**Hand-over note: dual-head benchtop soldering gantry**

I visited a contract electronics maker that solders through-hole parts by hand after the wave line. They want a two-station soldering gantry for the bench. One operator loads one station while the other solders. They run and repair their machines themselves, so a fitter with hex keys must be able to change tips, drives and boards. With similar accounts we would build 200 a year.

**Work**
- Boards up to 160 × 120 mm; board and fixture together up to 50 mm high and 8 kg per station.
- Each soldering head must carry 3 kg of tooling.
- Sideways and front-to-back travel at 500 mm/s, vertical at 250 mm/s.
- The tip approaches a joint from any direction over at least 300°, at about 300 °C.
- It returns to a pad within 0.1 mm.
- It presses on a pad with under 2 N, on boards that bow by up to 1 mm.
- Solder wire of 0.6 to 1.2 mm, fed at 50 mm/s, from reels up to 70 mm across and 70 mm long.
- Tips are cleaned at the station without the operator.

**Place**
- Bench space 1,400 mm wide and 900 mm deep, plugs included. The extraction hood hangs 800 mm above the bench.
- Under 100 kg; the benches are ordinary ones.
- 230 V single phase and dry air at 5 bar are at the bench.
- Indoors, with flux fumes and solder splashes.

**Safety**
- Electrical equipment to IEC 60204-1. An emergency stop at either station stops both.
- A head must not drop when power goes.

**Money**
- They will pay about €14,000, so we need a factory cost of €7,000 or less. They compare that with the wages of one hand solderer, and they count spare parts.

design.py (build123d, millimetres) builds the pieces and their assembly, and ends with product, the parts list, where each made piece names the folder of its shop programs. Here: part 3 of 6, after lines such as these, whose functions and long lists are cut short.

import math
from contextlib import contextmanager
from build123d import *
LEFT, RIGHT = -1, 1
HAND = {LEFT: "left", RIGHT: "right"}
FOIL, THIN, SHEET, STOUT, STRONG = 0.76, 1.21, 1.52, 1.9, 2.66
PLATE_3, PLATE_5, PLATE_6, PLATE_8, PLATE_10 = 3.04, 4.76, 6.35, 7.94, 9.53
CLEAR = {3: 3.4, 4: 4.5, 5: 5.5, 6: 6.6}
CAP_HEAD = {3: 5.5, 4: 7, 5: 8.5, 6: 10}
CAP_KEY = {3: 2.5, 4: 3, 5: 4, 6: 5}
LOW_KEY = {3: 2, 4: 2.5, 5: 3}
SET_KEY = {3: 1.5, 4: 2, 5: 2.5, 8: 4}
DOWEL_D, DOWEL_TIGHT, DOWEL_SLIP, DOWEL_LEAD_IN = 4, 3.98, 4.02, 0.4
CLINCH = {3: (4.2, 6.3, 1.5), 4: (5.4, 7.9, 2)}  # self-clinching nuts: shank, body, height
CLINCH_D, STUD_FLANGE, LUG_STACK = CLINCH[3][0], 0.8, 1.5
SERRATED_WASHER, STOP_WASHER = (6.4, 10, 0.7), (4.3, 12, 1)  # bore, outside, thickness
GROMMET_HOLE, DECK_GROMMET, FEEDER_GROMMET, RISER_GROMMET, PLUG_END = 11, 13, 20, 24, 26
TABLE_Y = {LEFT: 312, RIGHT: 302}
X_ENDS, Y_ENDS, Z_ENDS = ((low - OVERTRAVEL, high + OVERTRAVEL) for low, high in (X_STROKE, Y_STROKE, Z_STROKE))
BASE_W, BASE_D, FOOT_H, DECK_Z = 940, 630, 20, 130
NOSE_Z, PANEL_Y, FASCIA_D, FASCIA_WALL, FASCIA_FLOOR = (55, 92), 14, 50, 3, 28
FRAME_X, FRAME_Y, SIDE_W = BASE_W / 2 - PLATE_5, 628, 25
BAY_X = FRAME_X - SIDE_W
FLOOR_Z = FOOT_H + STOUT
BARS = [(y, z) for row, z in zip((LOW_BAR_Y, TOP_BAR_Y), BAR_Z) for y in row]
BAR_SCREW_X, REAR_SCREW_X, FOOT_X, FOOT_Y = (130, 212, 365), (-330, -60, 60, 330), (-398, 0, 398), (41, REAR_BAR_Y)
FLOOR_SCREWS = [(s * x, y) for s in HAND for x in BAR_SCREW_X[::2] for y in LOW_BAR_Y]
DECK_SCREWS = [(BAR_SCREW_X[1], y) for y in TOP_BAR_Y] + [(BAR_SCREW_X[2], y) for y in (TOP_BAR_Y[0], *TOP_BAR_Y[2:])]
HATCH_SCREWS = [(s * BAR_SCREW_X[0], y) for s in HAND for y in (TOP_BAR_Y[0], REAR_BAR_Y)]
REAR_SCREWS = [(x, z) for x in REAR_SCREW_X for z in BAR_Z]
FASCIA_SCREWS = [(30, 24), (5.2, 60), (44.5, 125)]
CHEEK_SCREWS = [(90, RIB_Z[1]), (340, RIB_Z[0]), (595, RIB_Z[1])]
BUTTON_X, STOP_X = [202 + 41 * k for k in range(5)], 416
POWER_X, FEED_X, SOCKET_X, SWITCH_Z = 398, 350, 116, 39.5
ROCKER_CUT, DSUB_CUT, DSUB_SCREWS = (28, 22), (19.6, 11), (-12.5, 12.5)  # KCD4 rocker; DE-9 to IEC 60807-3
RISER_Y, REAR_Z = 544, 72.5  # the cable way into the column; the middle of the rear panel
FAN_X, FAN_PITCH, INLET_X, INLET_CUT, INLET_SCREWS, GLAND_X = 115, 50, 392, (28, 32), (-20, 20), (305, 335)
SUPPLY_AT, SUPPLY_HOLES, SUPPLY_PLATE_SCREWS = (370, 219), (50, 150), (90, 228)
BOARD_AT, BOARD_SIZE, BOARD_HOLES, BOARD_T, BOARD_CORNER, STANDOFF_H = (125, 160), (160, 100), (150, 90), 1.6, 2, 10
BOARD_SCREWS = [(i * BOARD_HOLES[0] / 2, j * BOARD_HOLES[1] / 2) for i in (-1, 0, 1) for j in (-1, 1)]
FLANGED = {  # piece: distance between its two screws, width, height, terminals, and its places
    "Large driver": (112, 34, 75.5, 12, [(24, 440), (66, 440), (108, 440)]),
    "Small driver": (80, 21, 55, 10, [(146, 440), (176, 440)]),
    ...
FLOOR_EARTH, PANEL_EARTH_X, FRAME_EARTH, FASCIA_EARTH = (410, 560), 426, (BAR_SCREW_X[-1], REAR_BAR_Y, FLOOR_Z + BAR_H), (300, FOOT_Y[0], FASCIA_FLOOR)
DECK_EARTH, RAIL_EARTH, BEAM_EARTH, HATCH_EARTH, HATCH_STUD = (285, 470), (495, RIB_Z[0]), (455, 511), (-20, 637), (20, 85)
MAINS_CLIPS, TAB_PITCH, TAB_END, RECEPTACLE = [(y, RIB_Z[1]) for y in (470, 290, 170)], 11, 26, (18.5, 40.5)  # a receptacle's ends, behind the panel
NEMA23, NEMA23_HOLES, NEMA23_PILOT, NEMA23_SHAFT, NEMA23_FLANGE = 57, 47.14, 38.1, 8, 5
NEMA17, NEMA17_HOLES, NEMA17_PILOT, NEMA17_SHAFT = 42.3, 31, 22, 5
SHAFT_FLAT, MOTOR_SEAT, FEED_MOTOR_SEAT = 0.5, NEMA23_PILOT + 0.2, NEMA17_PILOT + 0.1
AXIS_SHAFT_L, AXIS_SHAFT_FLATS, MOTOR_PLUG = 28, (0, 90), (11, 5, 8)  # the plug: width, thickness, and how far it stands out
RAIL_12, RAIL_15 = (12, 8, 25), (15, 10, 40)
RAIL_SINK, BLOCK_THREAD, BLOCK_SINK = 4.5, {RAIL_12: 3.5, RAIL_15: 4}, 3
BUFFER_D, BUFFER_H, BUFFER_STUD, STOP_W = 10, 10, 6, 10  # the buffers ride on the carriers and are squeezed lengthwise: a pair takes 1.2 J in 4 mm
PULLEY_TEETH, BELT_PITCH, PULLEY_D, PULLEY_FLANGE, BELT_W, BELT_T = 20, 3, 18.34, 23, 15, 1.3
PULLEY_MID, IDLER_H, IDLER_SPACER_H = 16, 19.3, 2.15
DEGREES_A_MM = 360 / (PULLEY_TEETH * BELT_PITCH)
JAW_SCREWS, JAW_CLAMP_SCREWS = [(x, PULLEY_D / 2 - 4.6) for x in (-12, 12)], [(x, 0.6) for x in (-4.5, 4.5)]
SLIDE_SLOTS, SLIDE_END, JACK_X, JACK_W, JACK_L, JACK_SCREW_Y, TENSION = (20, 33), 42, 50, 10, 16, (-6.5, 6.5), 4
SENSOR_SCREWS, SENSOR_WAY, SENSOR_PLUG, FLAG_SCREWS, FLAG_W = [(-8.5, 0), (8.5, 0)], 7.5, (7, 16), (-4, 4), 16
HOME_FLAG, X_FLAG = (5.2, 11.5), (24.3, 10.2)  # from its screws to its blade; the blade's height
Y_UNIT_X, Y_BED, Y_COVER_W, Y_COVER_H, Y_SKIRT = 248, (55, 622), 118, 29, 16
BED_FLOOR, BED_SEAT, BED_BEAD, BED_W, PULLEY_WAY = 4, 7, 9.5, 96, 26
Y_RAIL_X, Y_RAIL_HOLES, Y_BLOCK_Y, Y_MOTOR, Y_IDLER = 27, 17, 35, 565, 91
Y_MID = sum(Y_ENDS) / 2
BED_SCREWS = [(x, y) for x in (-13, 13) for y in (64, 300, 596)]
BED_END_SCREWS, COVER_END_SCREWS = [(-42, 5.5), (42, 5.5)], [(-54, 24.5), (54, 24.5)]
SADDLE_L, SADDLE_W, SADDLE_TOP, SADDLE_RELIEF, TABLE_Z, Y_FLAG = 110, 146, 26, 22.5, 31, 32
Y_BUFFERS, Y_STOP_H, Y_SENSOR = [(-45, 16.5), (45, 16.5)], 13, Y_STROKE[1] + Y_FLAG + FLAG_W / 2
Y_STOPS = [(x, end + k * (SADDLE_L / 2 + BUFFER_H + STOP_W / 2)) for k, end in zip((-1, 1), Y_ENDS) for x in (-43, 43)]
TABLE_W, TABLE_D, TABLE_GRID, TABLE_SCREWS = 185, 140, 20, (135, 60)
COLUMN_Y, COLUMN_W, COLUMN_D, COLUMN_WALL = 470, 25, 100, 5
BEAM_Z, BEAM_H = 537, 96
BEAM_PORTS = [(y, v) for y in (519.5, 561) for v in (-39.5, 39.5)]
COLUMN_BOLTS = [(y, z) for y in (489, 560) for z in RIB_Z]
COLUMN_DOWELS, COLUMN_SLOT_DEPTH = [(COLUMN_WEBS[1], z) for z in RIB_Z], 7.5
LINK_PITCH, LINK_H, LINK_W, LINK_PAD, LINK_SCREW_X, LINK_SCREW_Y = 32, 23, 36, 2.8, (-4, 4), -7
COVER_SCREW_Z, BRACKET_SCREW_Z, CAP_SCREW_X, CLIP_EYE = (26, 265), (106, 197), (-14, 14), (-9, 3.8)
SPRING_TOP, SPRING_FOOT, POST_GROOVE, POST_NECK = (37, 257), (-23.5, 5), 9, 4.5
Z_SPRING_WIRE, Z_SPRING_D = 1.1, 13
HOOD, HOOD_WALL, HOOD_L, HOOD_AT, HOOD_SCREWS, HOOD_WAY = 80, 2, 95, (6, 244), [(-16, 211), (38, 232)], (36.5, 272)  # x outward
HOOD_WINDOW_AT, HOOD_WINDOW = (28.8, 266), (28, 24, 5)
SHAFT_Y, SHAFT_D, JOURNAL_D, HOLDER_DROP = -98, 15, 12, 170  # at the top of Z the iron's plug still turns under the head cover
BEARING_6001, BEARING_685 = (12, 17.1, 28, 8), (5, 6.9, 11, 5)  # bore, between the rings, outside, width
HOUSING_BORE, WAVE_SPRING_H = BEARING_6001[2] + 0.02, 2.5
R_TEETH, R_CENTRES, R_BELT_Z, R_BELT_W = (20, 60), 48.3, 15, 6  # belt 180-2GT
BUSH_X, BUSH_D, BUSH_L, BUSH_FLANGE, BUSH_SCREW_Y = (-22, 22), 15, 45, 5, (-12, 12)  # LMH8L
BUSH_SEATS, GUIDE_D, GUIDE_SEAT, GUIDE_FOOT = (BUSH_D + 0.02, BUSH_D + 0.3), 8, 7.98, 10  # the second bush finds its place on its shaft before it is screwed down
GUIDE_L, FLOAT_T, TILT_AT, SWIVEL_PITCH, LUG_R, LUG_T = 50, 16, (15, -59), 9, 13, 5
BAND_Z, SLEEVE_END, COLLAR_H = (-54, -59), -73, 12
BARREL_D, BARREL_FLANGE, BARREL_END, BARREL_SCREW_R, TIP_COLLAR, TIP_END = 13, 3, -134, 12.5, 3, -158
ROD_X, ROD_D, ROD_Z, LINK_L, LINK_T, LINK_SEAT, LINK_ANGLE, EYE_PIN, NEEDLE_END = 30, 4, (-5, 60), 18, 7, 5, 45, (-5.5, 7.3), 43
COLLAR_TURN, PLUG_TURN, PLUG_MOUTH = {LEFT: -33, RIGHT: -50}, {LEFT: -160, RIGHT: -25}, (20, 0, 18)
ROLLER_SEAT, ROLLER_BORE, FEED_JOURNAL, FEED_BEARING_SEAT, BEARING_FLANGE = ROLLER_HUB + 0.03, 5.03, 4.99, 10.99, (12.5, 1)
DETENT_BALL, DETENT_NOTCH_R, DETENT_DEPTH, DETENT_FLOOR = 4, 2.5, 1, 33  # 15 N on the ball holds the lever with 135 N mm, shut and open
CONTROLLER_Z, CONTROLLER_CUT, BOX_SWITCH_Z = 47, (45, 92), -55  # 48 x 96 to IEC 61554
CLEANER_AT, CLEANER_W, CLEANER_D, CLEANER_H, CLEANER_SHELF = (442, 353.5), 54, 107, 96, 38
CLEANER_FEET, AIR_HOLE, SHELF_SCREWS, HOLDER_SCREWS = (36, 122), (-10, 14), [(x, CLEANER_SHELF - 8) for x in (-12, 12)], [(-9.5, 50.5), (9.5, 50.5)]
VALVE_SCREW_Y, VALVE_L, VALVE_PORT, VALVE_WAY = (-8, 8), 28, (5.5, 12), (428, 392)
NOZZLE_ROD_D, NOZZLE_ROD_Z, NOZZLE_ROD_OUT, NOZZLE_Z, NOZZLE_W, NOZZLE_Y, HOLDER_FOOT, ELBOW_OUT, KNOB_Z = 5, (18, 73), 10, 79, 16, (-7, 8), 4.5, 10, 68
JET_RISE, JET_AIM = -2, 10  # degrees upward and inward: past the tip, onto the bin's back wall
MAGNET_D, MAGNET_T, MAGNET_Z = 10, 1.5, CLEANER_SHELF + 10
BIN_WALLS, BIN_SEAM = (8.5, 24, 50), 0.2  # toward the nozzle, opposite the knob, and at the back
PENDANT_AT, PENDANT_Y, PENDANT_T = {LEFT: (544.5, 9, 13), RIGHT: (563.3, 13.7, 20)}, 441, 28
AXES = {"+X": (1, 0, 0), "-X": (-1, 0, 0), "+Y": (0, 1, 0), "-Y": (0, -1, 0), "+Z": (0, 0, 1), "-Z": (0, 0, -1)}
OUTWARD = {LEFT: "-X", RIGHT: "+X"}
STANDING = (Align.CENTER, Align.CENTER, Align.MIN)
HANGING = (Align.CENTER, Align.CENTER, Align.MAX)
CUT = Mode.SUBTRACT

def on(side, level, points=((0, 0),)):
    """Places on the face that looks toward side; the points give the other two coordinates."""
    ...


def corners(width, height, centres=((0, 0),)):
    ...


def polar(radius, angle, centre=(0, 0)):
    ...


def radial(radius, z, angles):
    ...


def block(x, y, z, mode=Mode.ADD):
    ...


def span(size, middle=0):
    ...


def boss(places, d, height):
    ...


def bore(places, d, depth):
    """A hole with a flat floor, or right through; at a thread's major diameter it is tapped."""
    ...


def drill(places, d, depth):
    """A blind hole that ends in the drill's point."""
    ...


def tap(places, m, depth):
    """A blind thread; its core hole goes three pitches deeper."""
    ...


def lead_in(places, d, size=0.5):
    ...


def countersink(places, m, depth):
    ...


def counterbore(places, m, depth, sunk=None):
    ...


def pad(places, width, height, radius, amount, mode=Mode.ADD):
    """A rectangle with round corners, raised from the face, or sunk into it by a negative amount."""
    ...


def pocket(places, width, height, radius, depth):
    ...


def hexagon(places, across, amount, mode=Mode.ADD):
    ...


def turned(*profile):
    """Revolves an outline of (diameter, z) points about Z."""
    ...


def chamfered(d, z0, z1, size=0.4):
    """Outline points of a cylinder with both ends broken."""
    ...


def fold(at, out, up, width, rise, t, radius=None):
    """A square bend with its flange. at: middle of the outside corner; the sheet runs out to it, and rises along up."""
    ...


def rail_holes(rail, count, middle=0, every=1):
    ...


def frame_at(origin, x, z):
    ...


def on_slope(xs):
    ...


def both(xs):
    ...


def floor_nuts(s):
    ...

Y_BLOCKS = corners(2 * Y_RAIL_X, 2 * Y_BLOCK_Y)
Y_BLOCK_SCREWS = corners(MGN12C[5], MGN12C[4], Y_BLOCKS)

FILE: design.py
def make_bin():
    """Its walls meet at the corners, which are fused shut before coating. The jet throws the dross at the tall back wall."""
    bend, y, front, side = 2 * FOIL, CLEANER_D / 2 - SHEET - 0.3, -CLEANER_W / 2, CLEANER_W / 2 - SHEET - MAGNET_T
    with BuildPart() as p:
        block((front + bend, side - bend), span(2 * (y - bend)), (0, FOIL))
        for x, face, inward, rise in ((front, "-X", FOIL, CLEANER_H - CLEANER_SHELF - SHEET - 0.5), (side, "+X", -FOIL, BIN_WALLS[1])):
            fold((x, 0, 0), face, "+Z", 2 * (y - bend), rise, FOIL)
            block((x, x + inward), span(2 * y), (bend + BIN_SEAM, rise))
        for j, face, rise in ((-1, "-Y", BIN_WALLS[0]), (1, "+Y", BIN_WALLS[2])):
            fold(((front + side) / 2, j * y, 0), face, "+Z", side - front - 2 * bend, rise, FOIL)
            block((front + FOIL + BIN_SEAM, side - FOIL - BIN_SEAM), (j * y, j * (y - FOIL)), (bend + BIN_SEAM, rise))
        block((0, side), (-y, 3 - y), (BIN_WALLS[0], BIN_WALLS[1]), CUT)  # passes the rod holder's screws
        bore(on("-X", front, [(0, KNOB_Z - CLEANER_SHELF)]), CLEAR[3], FOIL)
    return p.part


def make_knob():
    with BuildPart() as p:
        turned((7, 0), (7, 5), *chamfered(15, 5, 10, 0.8))
        tap(on("-Z", 0), 3, 5.5)
    return p.part


def make_rod_holder():
    with BuildPart() as p:
        with BuildSketch() as outline:
            Rectangle(27, HOLDER_FOOT, align=(Align.CENTER, Align.MAX))
            Rectangle(9, NOZZLE_ROD_OUT + 7, align=(Align.CENTER, Align.MAX))
            fillet(outline.vertices().filter_by(lambda v: abs(v.X) < 5 and -5 < v.Y < -3), 1.7)
        extrude(amount=5, both=True)
        bore(on("+Z", 5, [(0, -NOZZLE_ROD_OUT)]), NOZZLE_ROD_D + 0.1, 10)
        bore(on("-Y", -NOZZLE_ROD_OUT - 7), 3, 7)
        bore(on("+Y", 0, [(x, 0) for x, _ in HOLDER_SCREWS]), CLEAR[3], HOLDER_FOOT)
    return p.part


def make_nozzle():
    """Air enters by either end of the cross port, the other being plugged, and leaves by the jet."""
    with BuildPart() as p:
        block(span(NOZZLE_W), NOZZLE_Y, (-15, 6))
        bore(on("+X", NOZZLE_W / 2), 5, NOZZLE_W)
        bore([Rot(JET_RISE, 0, 0) * on("+Y", NOZZLE_W)[0]], 1.5, NOZZLE_W)
        drill(on("-Z", -15), NOZZLE_ROD_D + 0.1, 9)
        bore(on("-Y", NOZZLE_Y[0], [(0, -10.5)]), 3, 7)
    return p.part


# ---------------------------------------------------------------- Standard parts and bought units

def shank(m, length):
    return (0.76 * m, -length), (m, 0.12 * m - length)


def make_cap_screw(m, length):
    with BuildPart() as p:
        turned(*shank(m, length), (m, 0), (CAP_HEAD[m], 0), (CAP_HEAD[m], 0.9 * m), (0.9 * CAP_HEAD[m], m))
        hexagon(on("+Z", m), CAP_KEY[m], -0.55 * m, CUT)
    return p.part


def make_button_screw(m, length):
    with BuildPart() as p:
        turned(*shank(m, length), (m, 0))
        with BuildSketch(Plane.XZ):
            with BuildLine():
                Polyline((0.39 * m, 0.55 * m), (0, 0.55 * m), (0, 0), (0.95 * m, 0), (0.95 * m, 0.08 * m))
                RadiusArc((0.39 * m, 0.55 * m), (0.95 * m, 0.08 * m), 1.05 * m)
            make_face()
        revolve(axis=Axis.Z)
        hexagon(on("+Z", 0.55 * m), LOW_KEY[m], -0.33 * m, CUT)
    return p.part


def make_flat_screw(m, length):
    with BuildPart() as p:
        turned(*shank(m, length), (m, -0.62 * m), (2.24 * m, 0))
        hexagon(on("+Z", 0), LOW_KEY[m], -0.44 * m, CUT)
    return p.part

def make_set_screw(m, length):
    with BuildPart() as p:
        turned(*shank(m, length), (m, 0))
        hexagon(on("+Z", 0), SET_KEY[m], -0.5 * m, CUT)
    return p.part


def make_shoulder_screw(d, length, m, thread, head):  # ISO 7379; origin at the shoulder
    with BuildPart() as p:
        turned(*shank(m, thread), (m, 0), (d - 0.03, 0), (d - 0.03, length), *chamfered(head[0], length, length + head[1]))
        hexagon(on("+Z", length + head[1]), d / 2, -0.6 * head[1], CUT)
    return p.part


def make_ring(inside, outside, height):
    with BuildPart() as p:
        boss(on("+Z", 0), outside, height)
        bore(on("+Z", height), inside, height)
    return p.part


def make_nut(m, across, height):
    with BuildPart() as p:
        hexagon(on("+Z", 0), across, height)
        bore(on("+Z", height), m, height)
    return p.part


def make_shaft_nut():
    with BuildPart() as p:
        hexagon(on("+Z", 0), 18, 10.8)
        turned((16.9, 10.8), (14.4, 14.4))
        bore(on("-Z", 0), JOURNAL_D, 14.4)
    return p.part


def make_clinch_nut(m):
    hole, outside, height = CLINCH[m]
    with BuildPart() as p:
        turned((hole, -0.9), (hole, 0), (outside, 0), (outside, height))
        bore(on("+Z", height), m, height + 0.9)
    return p.part


def make_weld_stud():
    with BuildPart() as p:
        turned((8, 0), (8, STUD_FLANGE), (4, STUD_FLANGE), (4, 7.6), (3.2, 8))
    return p.part


MOTOR_SOCKETS = {  # the mouth of each motor's socket
    "Axis motor": frame_at((0, NEMA23 / 2 + 7, -66), "+X", "+Y"), "Brake motor": frame_at((0, NEMA23 / 2 + 4, -35), "+X", "-Z"),
    "R motor": frame_at((NEMA17 / 2 + 4, 4, -32), "+Z", "-Y"), "Feed motor": frame_at((0, NEMA17 / 2 + 7, -22), "+X", "+Y"),
}


def make_motor_plug():
    width, thick, out = MOTOR_PLUG
    with BuildPart() as p:
        pad(on("+Z", 0), width + 2, thick + 2, 1, out)
        Box(width - 0.2, thick - 0.2, 6, align=HANGING)
        block((1.9, 3.1), (thick / 2 - 1, thick), (-6, 0), CUT)  # keyway
        barbs(width, 2, 1)
    return p.part


def make_motor(piece, frame, length, brake=0):
    (width, thick, _), socket = MOTOR_PLUG, MOTOR_SOCKETS[piece]
    large = frame == NEMA23
    holes = on("+Z", 0, corners(*[NEMA23_HOLES if large else NEMA17_HOLES] * 2))
    with BuildPart() as p:
        Box(frame, frame, length, align=HANGING)
        chamfer(p.edges().filter_by(Axis.Z), 2.5 if large else 4)
        boss(on("+Z", 0), NEMA23_PILOT if large else NEMA17_PILOT, 1.6)
        bore(on("+Z", 1.6), (NEMA23_SHAFT if large else NEMA17_SHAFT) + 0.06, 26.8)
        if large:
            bore(holes, 4.8, NEMA23_FLANGE)
            pocket(on("+Z", -NEMA23_FLANGE, corners(frame, frame)), 19, 19, 4, length)
        else:
            bore(holes, 3, 5)
        if brake:
            boss(on("-Z", -length), 48, brake)
        with Locations(socket):
            Box(width + 3, thick + 3, 7, align=HANGING)
            Box(width, thick, 6.2, align=HANGING, mode=CUT)
            with Locations((0, 0, -1)):
                Box(width + 1.2, 2.2, 5.2, align=HANGING, mode=CUT)
            with Locations((2.5, thick / 2, 0)):
                Box(1, 1.8, 6.2, align=HANGING)
    return p.part


def make_motor_shaft(d, length, flats=(0,)):
    with BuildPart() as p:
        turned(*chamfered(d - 0.01, -25, length))
        with Locations(radial(d / 2 - SHAFT_FLAT, 3 + length / 2, flats)):
            Box(d, length, d, align=STANDING, mode=CUT)
    return p.part


def toothed_rim(d, teeth, groove, flange, z):
    boss(on("+Z", z[0]), d, z[1] - z[0])
    bore(on("+Z", z[1], [polar(d / 2 - groove / 8, 360 * k / teeth) for k in range(teeth)]), groove, z[1] - z[0])
    boss(on("-Z", z[0]) + on("+Z", z[1]), flange, 1)


def make_pulley(d, teeth, groove, flange, rim, hub, hub_z, shaft, screw_z, m=3, angles=(0,)):
    with BuildPart() as p:
        toothed_rim(d, teeth, groove, flange, rim)
        boss(on("+Z", hub_z[0]), hub, hub_z[1] - hub_z[0])
        bore(on("-Z", 0), shaft, 30)
        bore(radial(hub / 2, screw_z, angles), m, hub / 2)
    return p.part


R_PULLEY_D = [2 * n / math.pi - 0.51 for n in R_TEETH]
DRIVE_PULLEY = (PULLEY_D, PULLEY_TEETH, 1.9, PULLEY_FLANGE, span(BELT_W + 1, PULLEY_MID), 18, (0, 7), NEMA23_SHAFT, 3.5)
SMALL_PULLEY = (R_PULLEY_D[0], R_TEETH[0], 1.2, 16, (8.5, 15.5), 16, (0, 7.5), NEMA17_SHAFT, 4)
LARGE_PULLEY = (R_PULLEY_D[1], R_TEETH[1], 1.2, 41, (1, 8), 24, (9, 19), JOURNAL_D, 14.5)


def make_idler():
    with BuildPart() as p:
        toothed_rim(*DRIVE_PULLEY[:4], span(BELT_W + 1, IDLER_H / 2))
        bore(on("-Z", 0), 11.05, IDLER_H)
    return p.part


def make_belt(d1, d2, centres, width, t):
    with BuildPart() as p:
        with BuildSketch():
            for grow, mode in ((t, Mode.ADD), (0, CUT)):
                r1, r2 = d1 / 2 + grow, d2 / 2 + grow
                a = 90 + math.degrees(math.asin((r2 - r1) / centres))
                with BuildLine():
                    near = CenterArc((0, 0), r1, a, 360 - 2 * a)
                    far = CenterArc((centres, 0), r2, -a, 2 * a)
                    Line(near @ 1, far @ 0)
                    Line(far @ 1, near @ 0)
                make_face(mode=mode)
        extrude(amount=width / 2, both=True)
    return p.part


def make_rail(rail, count):
    width, height, pitch = rail
    holes = on("+Z", height, [(x, 0) for x in rail_holes(rail, count)])
    with BuildPart() as p:
        Box(count * pitch, width, height, align=STANDING)
        with Locations([(0, y, height - 2.5) for y in span(width)]):
            Box(count * pitch, 2, 2, mode=CUT)
        bore(holes, 3.5, height)
        bore(holes, 6.1, RAIL_SINK)
    return p.part


def make_guide_block(rail, sizes):
    length, width, top, under, along, across = sizes
    with BuildPart() as p:
        block(span(length), span(width), (under, top))
        block(span(length), span(rail[0] + 0.06), (0, rail[1] + 0.03), CUT)
        with Locations([(0, y, rail[1] - 2.5) for y in span(rail[0])]):
            Box(length, 1.94, 1.94)
        bore(on("+Z", top, corners(along, across)), 3, BLOCK_THREAD[rail])
    return p.part


def make_buffer():
    with BuildPart() as p:
        turned(*shank(4, BUFFER_STUD), (4, 0), (BUFFER_D, 0), (BUFFER_D, BUFFER_H))
    return p.part


def make_foot():
    with BuildPart() as p:
        turned(*shank(6, 8), (6, 0), (42, 0), (39, FOOT_H))
        fillet(p.edges().sort_by(Axis.Z)[-1], 6)
    return p.part


def make_home_sensor():
    with BuildPart() as p:
        pad(on("+Z", 0), 24, 8, 3, 2)
        Box(6.4, 13.4, 12, align=STANDING)
        block(span(7), span(6), (5.5, 12), CUT)
        bore(on("+Z", 2, SENSOR_SCREWS), 3.2, 2)
    return p.part


def make_ball_bush():
    with BuildPart() as p:
        boss(on("+Z", 0), 32, BUSH_FLANGE)
        block(span(21), span(32), (0, BUSH_FLANGE), Mode.INTERSECT)
        boss(on("-Z", 0), BUSH_D - 0.01, BUSH_L - BUSH_FLANGE)
        bore(on("+Z", BUSH_FLANGE), GUIDE_D, BUSH_L)
        counterbore(on("+Z", BUSH_FLANGE, [(0, y) for y in BUSH_SCREW_Y]), 3, BUSH_FLANGE)
    return p.part


def make_guide_shaft():
    with BuildPart() as p:
        turned(*chamfered(GUIDE_D, -GUIDE_FOOT, GUIDE_L))
        bore(on("+Z", GUIDE_L), 4, 9)
    return p.part


def make_flanged_ring():
    with BuildPart() as p:
        boss(on("+Z", 0), *BEARING_685[2:])
        boss(on("+Z", 0), *BEARING_FLANGE)
        bore(on("-Z", 0), BEARING_685[1], BEARING_685[3])
    return p.part


def make_ball():
    with BuildPart() as p:
        Sphere(DETENT_BALL / 2)
    return p.part


def make_magnet():
    with BuildPart() as p:
        boss(on("+Z", 0), MAGNET_D, MAGNET_T)
    return p.part


def make_chain_link(end=False):
    """Outer cheeks with pins at the origin, inner cheeks with eyes a pitch further on; it bends toward +Z."""
    h, w = LINK_H / 2, LINK_W / 2
    with BuildPart() as p:
        with BuildSketch(Plane.XZ.offset(w - 2)):
            Polygon((0, -h), (LINK_PITCH - 3, -h), (LINK_PITCH - 7, h), (0, h), align=None)
            Circle(h)
            with Locations((LINK_PITCH, 0)):
                Circle(h + 0.4, mode=CUT)
        extrude(amount=2)
        with BuildSketch(Plane.XZ.offset(w - 4.3)):
            Polygon((h + 1, -h), (LINK_PITCH, -h), (LINK_PITCH, h), (h + 1, h), align=None)
            with Locations((LINK_PITCH, 0)):
                Circle(h)
                Circle(4.15, mode=CUT)
        extrude(amount=2)
        boss(on("+Y", 2 - w), 7.9, 2.3)
        block(span(7, LINK_PITCH / 2), (1 - w, 3 - w), (-h, h))
        block(span(7, LINK_PITCH / 2), (1 - w, 0), (-h, 2 - h))
        if not end:
            block(span(7, LINK_PITCH / 2), (1 - w, 0), (h - 2, h))
        mirror(about=Plane.XZ)
        if end:
            block(span(16, LINK_PITCH / 2), span(LINK_W - 10), (-h - LINK_PAD, 2 - h))
            countersink(on("+Z", 2 - h, [(LINK_PITCH / 2 + x, y) for x in LINK_SCREW_X for y in both([LINK_SCREW_Y])]), 3, 5)
    return p.part


def barbs(width, height, panel):
    """Snap catches of a panel part, behind a panel of that thickness."""
    with BuildSketch(Plane.XZ) as catches:
        Polygon((0, -panel), (0, -panel - 5), (width / 2 - 0.2, -panel - 5), (width / 2 + 0.5, -panel), align=None)
        mirror(about=Plane.YZ)
    extrude(catches.sketch, height / 2, both=True)


def make_rocker_case(panel):
    with BuildPart() as p:
        pad(on("+Z", 0), 31, 25.5, 1, 2)
        pad(on("-Z", 0), ROCKER_CUT[0] - 0.3, ROCKER_CUT[1] - 0.3, 2.1, 18)
        barbs(ROCKER_CUT[0], 8, panel)
        block(span(23), span(18), (-3, 2), CUT)
        with Locations(on("-Z", -18, corners(TAB_PITCH, TAB_PITCH))):
            Box(0.8, 6.3, 8, align=STANDING)
    return p.part


def make_sensor_plug():
    with BuildPart() as p:
        turned(*chamfered(SENSOR_PLUG[0], 0, SENSOR_PLUG[1], 1))
    return p.part


def make_receptacle():  # for a 6.3 x 0.8 tab to IEC 61210
    with BuildPart() as p:
        pad(on("+Z", 0), 5, 9, 1.5, RECEPTACLE[1] - RECEPTACLE[0])
        Box(0.78, 6.3, 8, align=STANDING, mode=CUT)
        bore(on("+Z", RECEPTACLE[1] - RECEPTACLE[0]), 3, RECEPTACLE[1] - TAB_END)
    return p.part


def make_rocker_key():
    with BuildPart() as p:
        with BuildSketch(Plane.XZ):
            Polygon((-11.3, -3), (11.3, -3), (11.3, 7), (0, 3.8), (-11.3, 3), align=None)
        extrude(amount=8.8, both=True)
    return p.part


def make_button():
    with BuildPart() as p:
        turned((15, -28), (15, -18), (19, -18), (19, 0), (22, 0), (22, 0.6), (17.5, 2), (15.4, 2), (15.4, 1), (14.6, 1), (14.6, 2.2))
    return p.part


def make_stop_head():
    with BuildPart() as p:
        turned((22, -14), (22, 0), (27, 0), (27, 9), (20, 9), (20, 13), (30, 17), (30, 27))
        fillet(p.edges().sort_by(Axis.Z)[-1], 3.5)
    return p.part


def make_stop_contacts():
    with BuildPart() as p:
        boss(on("+Z", 0), 29, 40)
        bore(on("-Z", 0), 22, 13)
    return p.part


def make_dsub_socket():
    with BuildPart() as p:
        pad(on("+Z", 0), 30.8, 12.5, 1, 1)
        pad(on("+Z", 1), 16.3, 7.9, 2.5, 5.8)
        pad(on("-Z", 0), DSUB_CUT[0] - 0.4, DSUB_CUT[1] - 0.4, 2.1, 9)
        bore(on("+Z", 1, [(x, 0) for x in DSUB_SCREWS]), 3.2, 1)
    return p.part


def make_jack_post():
    with BuildPart() as p:
        turned(*shank(3, 5), (3, 0))
        hexagon(on("+Z", 0), 5, 6)
        bore(on("+Z", 6), 3, 4.5)
    return p.part


def make_dsub_plug():
    with BuildPart() as p:
        pad(on("+Z", 0), 34, 16, 3, 12)
        with BuildSketch(Plane.XY.offset(12)):
            RectangleRounded(18, 15, 3)
        with BuildSketch(Plane.XY.offset(36)):
            RectangleRounded(12, 12, 5)
        loft()
        bore(on("+Z", 12, [(x, 0) for x in DSUB_SCREWS]), 3.2, 12)
    return p.part


def make_thumb_screw():
    with BuildPart() as p:
        turned(*shank(3, 15.5), (3, 0), *chamfered(6.4, 0, 16))
    return p.part


def make_inlet():
    with BuildPart() as p:
        pad(on("+Z", 0), 48, 36, 6, 3)
        pad(on("-Z", 0), INLET_CUT[0] - 0.6, INLET_CUT[1] - 0.6, 2, 40)
        pocket(on("+Z", 3, [(0, 4)]), 24, 16, 3, 15)
        with Locations(on("+Z", -12, [(-7, 2), (0, 6), (7, 2)])):
            Box(2, 4, 12, align=STANDING)
        bore(on("+Z", 3, [(x, 0) for x in INLET_SCREWS]), CLEAR[3], 3)
    return p.part


def make_round_socket():
    with BuildPart() as p:
        turned((12, -8), (12, 0), (15, 0), (15, 2), (12, 2), (12, 7))
    return p.part


def make_round_plug():
    with BuildPart() as p:
        turned(*chamfered(15, 2, 9), (11, 9), (11, PLUG_END))
        bore(on("-Z", 2), 12, 5.5)
    return p.part


def make_elbow_plug():
    with BuildPart() as p:
        turned(*chamfered(15, 0, 7), (11, 7), (11, 11))
        pad(on("+Z", 11), 13, 13, 3, 14)
        boss(on("-X", PLUG_MOUTH[0], [PLUG_MOUTH[1:]]), 11, 14)
        block((13, 19), span(17), span(5, 18))
        bore(on("-Z", 0), 12, 5.5)
    return p.part


def make_fan():
    with BuildPart() as p:
        pad(on("+Z", 0), 60, 60, 4, 20)
        bore(on("+Z", 20), 56, 20)
        boss(on("+Z", 0), 26, 18)
        block(span(58), span(4), (0, 3))
        with Locations((0, 0, 11)):
            with PolarLocations(19, 7):
                Box(15, 14, 1, rotation=(40, 0, 0))
        bore(on("+Z", 20, corners(FAN_PITCH, FAN_PITCH)), 4, 20)
    return p.part


def make_supply():
    with BuildPart() as p:
        Box(115, 215, 30, align=STANDING)
        block(span(100), (-108, -92), (14, 30), CUT)
        with Locations((0, -100, 14)):
            with GridLocations(9.5, 0, 10, 1):
                Box(1.2, 14, 8, align=STANDING)
        bore(on("-Z", 0, corners(*SUPPLY_HOLES)), 4, 5.5)
    return p.part


def make_flanged(pitch, width, height, terminals):
    """A driver, relay or terminal strip: a case on a flange, with a row of terminals on top."""
    with BuildPart() as p:
        pad(on("+Z", 0), width, pitch + 8, 2, 3)
        Box(width, pitch - 9, height - 8, align=STANDING)
        block(span(10), span(pitch - 14), (height - 8, height))
        with Locations((0, 0, height)):
            with GridLocations(0, (pitch - 16) / terminals, 1, terminals):
                Box(4, 3.5, 4, mode=CUT)
        bore(on("+Z", 3, [(0, y) for y in span(pitch)]), CLEAR[3], 3)
    return p.part


def make_controller():
    with BuildPart() as p:
        pad(on("+Z", 0), 48, 96, 3, 5)
        pad(on("-Z", 0), CONTROLLER_CUT[0] - 0.4, CONTROLLER_CUT[1] - 0.4, 1, 62)
        barbs(CONTROLLER_CUT[0], 20, SHEET)
        pocket(on("+Z", 5, [(0, 17)]), 36, 48, 1, 0.6)
        pad(on("+Z", 5, [(-12, -18), (0, -18), (12, -18), (0, -31), (12, -31)]), 9, 8, 1.5, 0.6)
    return p.part


def make_valve():
    with BuildPart() as p:
        block((-4, 11), span(VALVE_L), (0, 20))
        block((11, 33), span(20), (0, 22))
        bore(on("+Y", VALVE_L / 2, [VALVE_PORT]), 4.1, VALVE_L)
        bore(on("+Z", 20, [(0, y) for y in VALVE_SCREW_Y]), CLEAR[3], 20)
    return p.part


def make_air_inlet():
    with BuildPart() as p:
        turned((12, -14), (12, 0), (15, 0), (15, 8), (9, 8), (9, 11))
        bore(on("+Z", 11), 4.1, 25)
    return p.part


def make_grommet(hole, wall):
    lip = hole + 2.5
    with BuildPart() as p:
        turned(*chamfered(lip, -wall - 1.5, -wall)[:2], (lip, -wall), (hole, -wall), (hole, 0), (lip, 0), *chamfered(lip, 0, 1.5)[2:])
        bore(on("+Z", 1.5), hole - 3.5, wall + 3)
    return p.part


def make_edge_trim():
    with BuildPart() as p:
        pad(on("+Z", 0) + on("-Z", -STOUT), HOOD_WINDOW[0] + 2, HOOD_WINDOW[1] + 2, HOOD_WINDOW[2] + 1, 1)
        pad(on("+Z", 0), *HOOD_WINDOW, -STOUT)
        pocket(on("+Z", 1), HOOD_WINDOW[0] - 2, HOOD_WINDOW[1] - 2, HOOD_WINDOW[2] - 1, STOUT + 2)
    return p.part


def make_pillar():
    with BuildPart() as p:
        turned(*shank(4, 8), (4, 0))
        hexagon(on("+Z", 0), 7, HOOD_L)
        bore(on("+Z", HOOD_L), 4, 10)
    return p.part


def make_cable_clip():
    with BuildPart() as p:
        block((CLIP_EYE[0], 5), span(9), (0, 2))
        boss(on("+Y", -4.5, [CLIP_EYE]), 2 * CLIP_EYE[1], 9)
        bore(on("+Y", 4.5, [CLIP_EYE]), 5.6, 9)
        bore(on("+Z", 2), CLEAR[4], 2)
    return p.part


def make_air_elbow():
    with BuildPart() as p:
        turned(*shank(5, 4), (5, 0), (7, 0), (7, ELBOW_OUT - 6), *chamfered(11, *span(12, ELBOW_OUT)))
        boss(on("+X", 0, [(0, ELBOW_OUT)]), 11.5, 19)
        boss(on("+X", 19, [(0, ELBOW_OUT)]), 7, 2)
        boss(on("+X", 21, [(0, ELBOW_OUT)]), 11, 1.5)
        bore(on("+X", 22.5, [(0, ELBOW_OUT)]), 4.1, 22.5)
        bore(on("-Z", -4), 2, ELBOW_OUT + 4)
    return p.part


def make_needle():
    with BuildPart() as p:
        turned((1.6, -36), (1.6, -21), (3.6, -20), (3.6, -12), (ROD_D, -12), (ROD_D, 18), (7, 18), (7, 30), (5, 30), (5, 37), (7, 37), (7, NEEDLE_END))
        hexagon(on("+Z", 32), 8, 5)
        bore(on("+Z", NEEDLE_END), 1.3, 79)
        bore(on("+Z", NEEDLE_END), 4.1, 10)
    return p.part


PENDANT_SCREEN, PENDANT_KEYS = (0, 184), (0, 84)


def make_pendant():
    with BuildPart() as p:
        with BuildSketch(Plane.XZ) as outline:
            Polygon((0, 0), (40, 0), (42, 126), (52, 152), (50, 228), (0, 233), align=None)
            mirror(about=Plane.YZ)
            fillet(outline.vertices().filter_by(lambda v: 100 < v.Y < 200 or v.Y > 230), 50)
            fillet(outline.vertices().filter_by(lambda v: abs(v.X) > 40 and not 1 < v.Y < 220), 9)
        extrude(amount=-PENDANT_T)
        fillet(p.edges().group_by(Axis.Y)[0] + p.edges().group_by(Axis.Y)[-1], 5)
        pocket(on("-Y", 0, [PENDANT_SCREEN]), 64, 50, 1.5, 2)
        pocket(on("-Y", 0, [PENDANT_KEYS]), 69, 128, 3, 1.5)
    return p.part


def make_pendant_handle():
    with BuildPart() as p:
        with BuildSketch(Plane.XZ) as outline:
            Polygon((-33, 226), (33, 226), (27, 249), (-27, 249), align=None)
            Polygon((-24, 226), (24, 226), (20, 243), (-20, 243), align=None, mode=CUT)
            fillet(outline.vertices().filter_by(lambda v: v.Y > 240), 5)
        extrude(amount=4, both=True)
        add(make_pendant().moved(Pos(0, -PENDANT_T / 2, 0)), mode=CUT)
    return p.part


def make_pendant_screen():
    with BuildPart() as p:
        pad(on("-Y", 2, [PENDANT_SCREEN]), 63.8, 49.8, 1.5, 1.2)
    return p.part


def make_pendant_keys():
    with BuildPart() as p:
        pad(on("-Y", 1.5, [PENDANT_KEYS]), 68.8, 127.8, 3, 1)
        pad(on("-Y", 0.5, [(16 * i - 24, 30 + 15 * j) for i in range(4) for j in range(7)]), 13.5, 12, 2, 2)
        pad(on("-Y", 0.5, [(x, 137) for x in (-22, 0, 22)]), 18, 12, 2, 2)
    return p.part


def make_z_spring(length):
    d, mean = Z_SPRING_WIRE, Z_SPRING_D - Z_SPRING_WIRE
    eye = (mean - d - POST_NECK) / 2
    leg = eye + mean / 2 - 0.2
    with BuildPart() as p:
        boss(on("+Z", leg + 0.1), Z_SPRING_D, length - 2 * (leg + 0.1))
        bore(on("+Z", length), mean - d, length)
        with Locations(on("+X", 0, [(0, eye)]) + on("+Y", 0, [(0, length - eye)])):
            Torus(mean / 2, d / 2)
        block(span(d), span(mean + 0.1), (leg, leg + 1.2))
        block(span(mean + 0.1), span(d), (length - leg - 1.2, length - leg))
    return p.part


def make_heater():
    """The stem of the tip cartridge: its leads run up it to contact rings at the top."""
    with BuildPart() as p:
        turned((5, BARREL_END - 6), (5, SLEEVE_END + 12.5), (4, SLEEVE_END + 13))
    return p.part


def make_wave_spring():
    bore_d, outside, t = 23.5, 27.6, 0.4
    quarter, rise = (bore_d + outside) / 16, (WAVE_SPRING_H + 0.2 - t) / 2
    with BuildPart() as p:
        with BuildSketch(Plane.XZ):
            with BuildLine():
                for z in (rise, rise + t):
                    for k in range(-2, 3):
                        ThreePointArc(((2 * k - 1) * quarter, z), (2 * k * quarter, z + rise * (-1) ** k), ((2 * k + 1) * quarter, z))
                for x in span(10 * quarter):
                    Line((x, rise), (x, rise + t))
            make_face()
        extrude(amount=outside, both=True)
        Cylinder(outside / 2, 4 * WAVE_SPRING_H, mode=Mode.INTERSECT)
        Cylinder(bore_d / 2, 4 * WAVE_SPRING_H, mode=CUT)
    return p.part


def make_heater_socket():
    with BuildPart() as p:
        turned(*chamfered(15.8, SLEEVE_END, SLEEVE_END + 20))
        bore(on("-Z", SLEEVE_END), 5.02, 14)
        lead_in(on("-Z", SLEEVE_END), 5.02, 1)
    return p.part


# ---------------------------------------------------------------- Fitting: every copy's place, body and step, in order

places, bodies, screw_kinds = {}, {"frame": []}, {}
joins, joints, couples, stops, loops, followers, springs, drives, tools, cables, plug_ends = ([] for _ in range(11))
order = []
benches = [order]
STANDARDS = {"Cap": "ISO4762", "Button": "ISO7380", "Flat": "ISO10642", "Set": "ISO4026"}
WORLD = Location()


def point(frame, *at):
    return [round(c, 4) for c in (frame * Pos(*at or (0, 0, 0))).position]


def heading(frame, way="+Z"):
    return [round(c, 6) for c in (frame * Pos(*AXES.get(way, way))).position - frame.position]


def place(piece, at, body):
    places.setdefault(piece, []).append(at)
    name = f"{piece}-{len(places[piece])}"
    bodies.setdefault(body, []).append(name)
    return name


def put_unit(parts, way="+Z", travel=60, **words):
    """One step: parts is a list of (piece, place, body); they come from way, seen from the first of them."""
    names = [place(*part) for part in parts]
    benches[-1].append({"put": names, **(words or {"from": heading(parts[0][1], way), "travel": travel})})
    return names


def put(piece, at, way="+Z", body="frame", travel=60, **words):
    names = put_unit([(piece, a, body) for a in (at if isinstance(at, list) else [at])], way, travel, **words)
    return names if isinstance(at, list) else names[0]


def screw(kind, m, length, frame, seats, body="frame", reach=8):
    """Screws on what moves, in pulleys and gears, and in the belt tensioners get medium threadlocker."""
    piece = f"{kind} screw M{m}x{length}"
    screw_kinds[piece] = {"bought": f"{STANDARDS[kind]} M{m}x{length}"}
    return put(piece, [frame * seat for seat in seats], "+Z", body, length + reach)


def dowel(frame, mouths, sunk, into, body="frame", length=12):
    pins = put(f"Dowel {DOWEL_D}x{length}", [frame * mouth * Pos(0, 0, -sunk) for mouth in mouths], "+Z", body, 20)
    joins.extend([pin, into, "press"] for pin in pins)
    return pins


@contextmanager
def aside(name, way, travel):
    """What is fitted inside this block is built on the bench, and then comes from way as one."""
    benches.append([])
    yield
    steps = benches.pop()
    benches[-1] += [{"group": name, "steps": steps}, {"put": [f"@{name}"], "from": list(way), "travel": travel}]


def joint(name, kind, parent, child, frame, way="+Z", **words):
    joints.append({"name": name, "type": kind, "on": parent, "moves": child, "at": point(frame), "axis": heading(frame, way), **words})


def fit_rocker_switch(kind, at, panel, mains=True):
    case, _ = put_unit([(f"{kind} switch", at, "frame"), (f"{kind} switch key", at, "frame")])
    joins.append([case, panel, "snap"])
    if mains:
        tabs = [at * tab for tab in on("-Z", -RECEPTACLE[0], corners(TAB_PITCH, TAB_PITCH))]
        joins.extend([receptacle, case, "clamp"] for receptacle in put("Receptacle", tabs, travel=10))


def fit_motor_plug(motor, at, body):
    joins.append([put("Motor plug", at * MOTOR_SOCKETS[motor.split("-")[0]], body=body, travel=10), motor, "snap"])


def fit_sensor_plug(start, toward, body, way="+X"):
    """A keyed plug and socket in the sensor's own lead."""
    put("Sensor plug", Plane(start, z_dir=toward - start).location, way, body, 5)
    plug_ends.append((start, start + (toward - start).normalized() * SENSOR_PLUG[1]))


def fit_inlet(at, panel):
    clinch(3, panel, at, on("-Z", -SHEET, [(x, 0) for x in INLET_SCREWS]))
    put("Mains inlet", at)
    screw("Button", 3, 8, at, on("+Z", 3, [(x, 0) for x in INLET_SCREWS]))


def fit_bulkhead(piece, at):
    put(piece, at)
    put("Socket nut", at * on("-Z", -SHEET)[0], travel=20)


def clinch(m, sheet, frame, seats, body="frame"):
    joins.extend([put(f"Clinch nut M{m}", frame * seat, body=body, travel=5), sheet, "press"] for seat in seats)


def fit_lug(at):
    put("Toothed washer", at, travel=20)
    put("Earth lug", at * Pos(0, 0, 0.5), travel=20)


def fit_earth_stud(at, sheet):
    joins.append([put("Earth stud", at, travel=20), sheet, "weld"])
    fit_lug(at * Pos(0, 0, STUD_FLANGE))
    put("Nut M4", at * Pos(0, 0, STUD_FLANGE + LUG_STACK), travel=20)


def fit_earth_screws(seats, length=8):
    for at in seats:
        fit_lug(at)
        screw("Button", 4, length, at, on("+Z", LUG_STACK))


def both_halves(x, y, z, side="+Z"):
    return on(side, z, [(s * x, y) for s in HAND])


def fit_sensor(at, body="frame"):
    put("Home sensor", at, body=body)
    screw("Button", 3, 5, at, on("+Z", 2, SENSOR_SCREWS), body)


def fit_flag(piece, reach, at, body, length):
    put(piece, at, "-Z", body)
    screw("Button", 3, length, at, on("-Z", -FOIL, [(x, -reach) for x in FLAG_SCREWS]), body)


def fit_belt_clamp(at, body):
    """Goes on the belt in plain view, before its carrier. at: on the carrier's face, X along the belt, Y toward the run that is held, Z into the carrier."""
    teeth = at * Pos(0, PULLEY_D / 2)
    jaw = put("Belt jaw", teeth, body=body)
    put("Clamp plate", teeth, body=body)
    screw("Button", 3, 10, teeth, on("+Y", PLATE_3, JAW_CLAMP_SCREWS), body)
    return jaw


def fit_tensioner(at, body="frame", behind=False):
    """at: on the idler's axis, on the face that takes the slide, X toward the motor.
    Where the slide lies behind a plate, shoulder screws guide and keep it, and the idler's axle clamps it from the front."""
    guides = [(x, 0) for x in SLIDE_SLOTS]
    put("Idler slide", at, body=body)
    if behind:
        put("Slide screw", [at * seat for seat in on("+Z", 0, guides)], body=body, travel=20)
    else:
        screw("Button", 4, 12, at, on("+Z", PLATE_6, guides), body)
    put("Jack block", at * Pos(JACK_X, 0), body=body)
    screw("Flat", 3, 10, at, on("+Z", PLATE_6, [(JACK_X, y) for y in JACK_SCREW_Y]), body)
    screw("Cap", 3, JACK_L, at, on("+X", SLIDE_END + JACK_L, [(0, PLATE_6 / 2)]), body)


def fit_belt(axis, motor, at, turn, centres, seat, axle, body="frame"):
    """Motor with pulley, idler and belt. at: the motor's face, X toward the idler; turn: of the motor's socket; seat: the idler's foot above that face."""
    mid, idler_at, case = seat + IDLER_H / 2, at * Pos(centres, 0, seat), at * Rot(0, 0, turn)
    with aside(f"{axis} motor", heading(at, "-Z"), 90):
        by = put_unit([(motor, case, body), (f"{motor} shaft", at, f"{axis} rotor")])
        pulley = put("Drive pulley", at * Pos(0, 0, mid - PULLEY_MID), body=f"{axis} rotor")
        for flat in radial(NEMA23_SHAFT / 2 - SHAFT_FLAT + 5, mid - PULLEY_MID + DRIVE_PULLEY[-1], AXIS_SHAFT_FLATS):
            screw("Set", 4, 5, at, [flat], f"{axis} rotor")
    screw("Cap", 4, 10 if axis[0] == "Y" else 12, at, on("-Z", -NEMA23_FLANGE, corners(NEMA23_HOLES, NEMA23_HOLES)), body)
    fit_motor_plug(by[0], case, body)
    put("Idler spacer", idler_at, body=body)
    _, idler = put_unit([("Idler bearings", idler_at * Pos(0, 0, IDLER_SPACER_H), body), ("Idler", idler_at, f"{axis} idler")])
    put("Idler spacer", idler_at * on("-Z", IDLER_H)[0], "-Z", body)
    belt = put(f"{axis[0]} belt", at * Pos(0, 0, mid), body=body, in_place="threaded")  # laid round the idler while that is still loose: its axle goes in last
    screw("Button", 5, axle, idler_at, on("+Z", IDLER_H), body)
    joint(f"{axis} rotor", "hinge", body, f"{axis} rotor", at)
    joint(f"{axis} idler", "hinge", body, f"{axis} idler", idler_at * Pos(0, 0, IDLER_H / 2))
    couples.append({"follows": f"{axis} idler", "drive": f"{axis} rotor", "ratio": 1, "between": [idler, pulley], "belt": belt})
    return by, pulley, belt


def belt_drive(axis, fitted, jaw, sense, torque, speed, **words):
    """torque: the motor's, at full speed and holding, in N m."""
    by, pulley, belt = fitted
    rated, peak = (round(1000 * t * math.radians(DEGREES_A_MM)) for t in torque)
    couples.insert(0, {"follows": f"{axis} rotor", "drive": axis, "ratio": sense * DEGREES_A_MM, "between": [pulley, jaw], "belt": belt})
    drives.append({"joint": axis, "by": by, "rated": rated, "peak": peak, "speed": speed, **words})


def end_stops(axis, ends, pairs):
    stops.extend({"joint": axis, "at": end, "between": list(pair)} for end, pair in zip(ends, pairs))

def fit_base():
    rails = {RIGHT: put("Side rail right", Pos(BAY_X, 0, 0))}
    put("Cross bar", [Pos(0, y, z) for y, z in BARS], "-X")
    rails[LEFT] = put("Side rail left", Pos(-BAY_X, 0, 0), "-X")
    for s in HAND:
        screw("Cap", 6, 20, WORLD, on(OUTWARD[s], s * (BAY_X + COLUMN_WALL), BARS))
        put("Riser grommet", on(OUTWARD[s], s * FRAME_X, [(RISER_Y, REAR_Z)])[0], travel=40)
        fit_earth_screws(on(OUTWARD[-s], s * BAY_X, [RAIL_EARTH]))
        put("Cable clip", [frame_at((s * BAY_X, y, z), "-Z", OUTWARD[-s]) for y, z in MAINS_CLIPS])
        screw("Button", 4, 8, WORLD, on(OUTWARD[-s], s * (BAY_X - 2), MAINS_CLIPS))
    fit_earth_screws(both_halves(*FRAME_EARTH))
    with aside("fascia", AXES["-Y"], 80):
        fascia = put("Fascia", WORLD)
        fit_earth_screws(both_halves(*FASCIA_EARTH))
        behind = on("-Z", -FASCIA_WALL)[0]
        put("Button", on_slope(both(BUTTON_X)))
        put("Button nut", [at * behind for at in on_slope(both(BUTTON_X))], travel=40)
        put("Stop button", on_slope(both([STOP_X])))
        put("Stop contacts", [at * behind for at in on_slope(both([STOP_X]))], travel=40)
        for s in HAND:
            fit_rocker_switch("Power", on("-Y", PANEL_Y, [(s * POWER_X, SWITCH_Z)])[0], fascia)
            fit_rocker_switch("Feed", on("-Y", PANEL_Y, [(s * FEED_X, SWITCH_Z)])[0], fascia, mains=False)
            at = on("-Y", PANEL_Y, [(s * SOCKET_X, SWITCH_Z)])[0]
            put("Pendant socket", at)
            put("Jack post", [at * Pos(x, 0, 1) for x in DSUB_SCREWS])
            put("Pendant plug", at * Pos(0, 0, 7))
            put("Thumb screw", [at * Pos(x, 0, 19) for x in DSUB_SCREWS])
    for s in HAND:
        put("Cheek", Pos(s * (FRAME_X + PLATE_5 / 2), 0, 0), OUTWARD[s])
        screw("Button", 4, 12, WORLD, on(OUTWARD[s], s * BASE_W / 2, FASCIA_SCREWS + CHEEK_SCREWS))
        dowel(WORLD, on(OUTWARD[s], s * FRAME_X, COLUMN_DOWELS), 9, rails[s], length=20)
        put(f"Deck {HAND[s]}", Pos(0, 0, DECK_Z))
        screw("Flat", 4, 16, WORLD, on("+Z", DECK_Z, [(s * x, y) for x, y in DECK_SCREWS]))
    put("Deck grommet", on("+Z", DECK_Z, [(s * VALVE_WAY[0], VALVE_WAY[1]) for s in HAND]), travel=20)
    fit_earth_screws(both_halves(*DECK_EARTH, DECK_Z - PLATE_6, "-Z"), 6)


def fit_hatch():
    """Shuts the bay when all is wired and tried."""
    put("Deck hatch", Pos(0, 0, DECK_Z), "+Y", travel=BASE_D)
    screw("Flat", 4, 16, WORLD, on("+Z", DECK_Z, HATCH_SCREWS))
    fit_earth_screws(on("-Z", DECK_Z - PLATE_6, [HATCH_EARTH]), 6)


def fit_y_unit(s):
    axis, table, bed = f"Y {HAND[s]}", f"table {HAND[s]}", Pos(s * Y_UNIT_X, 0, DECK_Z)
    carried, along = bed * Pos(0, TABLE_Y[s]), Rot(0, 0, -90)
    with aside(f"{axis} bed", AXES["+Z"], 60):
        put("Y bed", bed)
        fit_tensioner(bed * frame_at((0, Y_IDLER, 0), "+Y", "-Z"), behind=True)
    screw("Flat", 4, 10, bed, on("+Z", BED_FLOOR, BED_SCREWS))
    for x in both([Y_RAIL_X]):
        put("Y rail", bed * Pos(x, Y_MID, BED_SEAT) * along)
        screw("Cap", 3, 10, bed, on("+Z", BED_SEAT + RAIL_12[1] - RAIL_SINK, [(x, y) for y in rail_holes(RAIL_12, Y_RAIL_HOLES, Y_MID, 2)]))
    put("Y block", [carried * Pos(x, y, BED_SEAT) * along for x, y in Y_BLOCKS], "-X", table, 400)
    posts = put("Y stop", [bed * at for at in on("+Z", BED_BEAD, Y_STOPS)])
    screw("Button", 5, 20, bed, on("+Z", BED_BEAD + Y_STOP_H, Y_STOPS))
    fit_sensor(bed * Pos(0, Y_SENSOR, BED_FLOOR) * along)
    fit_sensor_plug(*spots(bed, (0, Y_SENSOR, -45), (0, Y_SENSOR, -60)), "frame")
    fitted = fit_belt(axis, "Axis motor", bed * Pos(0, Y_MOTOR, -PLATE_6) * along, 90 + 90 * s, Y_MOTOR - Y_IDLER, PLATE_6 + BED_FLOOR, 30)
    anchor = carried * Pos(0, 0, SADDLE_RELIEF) * along
    jaw = fit_belt_clamp(anchor, table)
    with aside(f"{axis} saddle", AXES["+Z"], 60):
        saddle = put("Saddle", carried, body=table)
        buffers = [put("Buffer", [carried * at for at in on(face, y, Y_BUFFERS)], body=table)[0] for face, y in zip(("-Y", "+Y"), span(SADDLE_L))]
        fit_flag("Home flag", HOME_FLAG[0], carried * Pos(0, Y_FLAG, SADDLE_RELIEF) * along, table, 4)
        dowel(carried, on("+Z", TABLE_Z, [(x, 0) for x in span(TABLE_SCREWS[0])]), 6.5, saddle, table)
    screw("Cap", 3, 6, carried, on("+Z", SADDLE_TOP - BLOCK_SINK, Y_BLOCK_SCREWS), table)
    screw("Flat", 3, 10, anchor, on("+Z", SADDLE_TOP - SADDLE_RELIEF, JAW_SCREWS), table)
    put("Y end plate", bed * Pos(0, Y_BED[0]), "-Y")
    screw("Button", 4, 12, bed, on("-Y", Y_BED[0] - PLATE_3, BED_END_SCREWS))
    put("Y cover", bed)
    screw("Button", 3, 10, bed, on("-Y", Y_BED[0] - PLATE_3, COVER_END_SCREWS))
    put("Y end plate", bed * Pos(0, Y_BED[1] + PLATE_3), "+Y")
    screw("Button", 4, 12, bed, on("+Y", Y_BED[1] + PLATE_3, BED_END_SCREWS))
    screw("Button", 3, 10, bed, on("+Y", Y_BED[1] + PLATE_3, COVER_END_SCREWS))
    plate = put("Table", carried * Pos(0, 0, TABLE_Z), body=table)
    screw("Cap", 4, 12, carried, on("+Z", TABLE_Z + PLATE_10 - 4.2, corners(*TABLE_SCREWS)), table)
    ends = [y - TABLE_Y[s] for y in Y_ENDS]
    joint(axis, "slide", "frame", table, carried * Pos(0, 0, BED_SEAT + RAIL_12[1]), "+Y", range=ends)
    end_stops(axis, ends, zip(buffers, posts[::2]))
    belt_drive(axis, fitted, jaw, 1, (0.8, 2.0), 500)
    tools.append({"on": plate, "at": point(carried, 0, 0, TABLE_Z + PLATE_10), "payload_kg": 8})


def fit_electronics():
    floor = Pos(0, 0, FLOOR_Z)
    with aside("floor", AXES["-Z"], 110):
        sheet = put("Floor", floor)
        for s in HAND:
            fit_earth_stud(floor * Pos(s * FLOOR_EARTH[0], FLOOR_EARTH[1]), sheet)
        for s in HAND:
            board, supply = floor * Pos(s * BOARD_AT[0], BOARD_AT[1], STANDOFF_H - STOUT), floor * Pos(s * SUPPLY_AT[0], SUPPLY_AT[1])
            joins.extend([post, sheet, "press"] for post in put("Standoff", [board * Pos(x, y, -STANDOFF_H) for x, y in BOARD_SCREWS], "-Z"))
            clinch(3, sheet, floor, on("-Z", -STOUT, floor_nuts(s)))
            put("Motion board", board)
            screw("Button", 3, 6, board, on("+Z", BOARD_T, BOARD_SCREWS))
            with aside(f"supply {HAND[s]}", AXES["+Z"], 60):
                put("Supply plate", supply)
                put("Supply", supply * Pos(0, 0, PLATE_3))
                screw("Flat", 4, 8, supply, on("-Z", 0, corners(*SUPPLY_HOLES)))
            screw("Button", 3, 8, supply, on("+Z", PLATE_3, corners(*SUPPLY_PLATE_SCREWS)))
            for piece, (pitch, *_, spots) in FLANGED.items():
                put(piece, [floor * Pos(s * x, y) for x, y in spots], travel=100)
                screw("Button", 3, 8, floor, on("+Z", 3, [(s * x, y + dy) for x, y in spots for dy in span(pitch)]))
    screw("Button", 4, 10, WORLD, on("-Z", FOOT_H, FLOOR_SCREWS))
    put("Foot", on("-Z", FOOT_H, [(x, y) for x in FOOT_X for y in FOOT_Y]))
    with aside("rear panel", AXES["+Y"], 80):
        panel = put("Rear panel", Pos(0, FRAME_Y))
        fit_earth_stud(on("+Y", FRAME_Y + SHEET, [HATCH_STUD])[0], panel)
        for s in HAND:
            fit_earth_stud(on("-Y", FRAME_Y, [(s * PANEL_EARTH_X, REAR_Z)])[0], panel)
        for s in HAND:
            fan, inlet, alarm, air = on("+Y", FRAME_Y + SHEET, [(s * x, REAR_Z) for x in (FAN_X, INLET_X, *GLAND_X)])
            put("Fan", fan * on("-Z", -SHEET)[0])
            screw("Button", 4, 12, fan, on("+Z", 0, corners(FAN_PITCH, FAN_PITCH)))
            fit_inlet(inlet, panel)
            fit_bulkhead("Round socket", alarm)
            put("Round plug", alarm)
            fit_bulkhead("Air inlet", air)
    screw("Button", 4, 10, WORLD, on("+Y", FRAME_Y + SHEET, REAR_SCREWS))


def fit_column(s):
    put(f"Column {HAND[s]}", Pos(s * BASE_W / 2, 0, 0), OUTWARD[s])
    put("Serrated washer", on(OUTWARD[s], s * (BASE_W / 2 + COLUMN_WALL), COLUMN_BOLTS))  # they bite through the anodising, and earth the column
    screw("Cap", 6, 25, WORLD, on(OUTWARD[s], s * (BASE_W / 2 + COLUMN_WALL + SERRATED_WASHER[2]), COLUMN_BOLTS))


def bolt_beam(s):
    screw("Cap", 6, 20, Pos(0, 0, BEAM_Z), on(OUTWARD[s], s * (BASE_W / 2 + COLUMN_WALL), BEAM_PORTS))
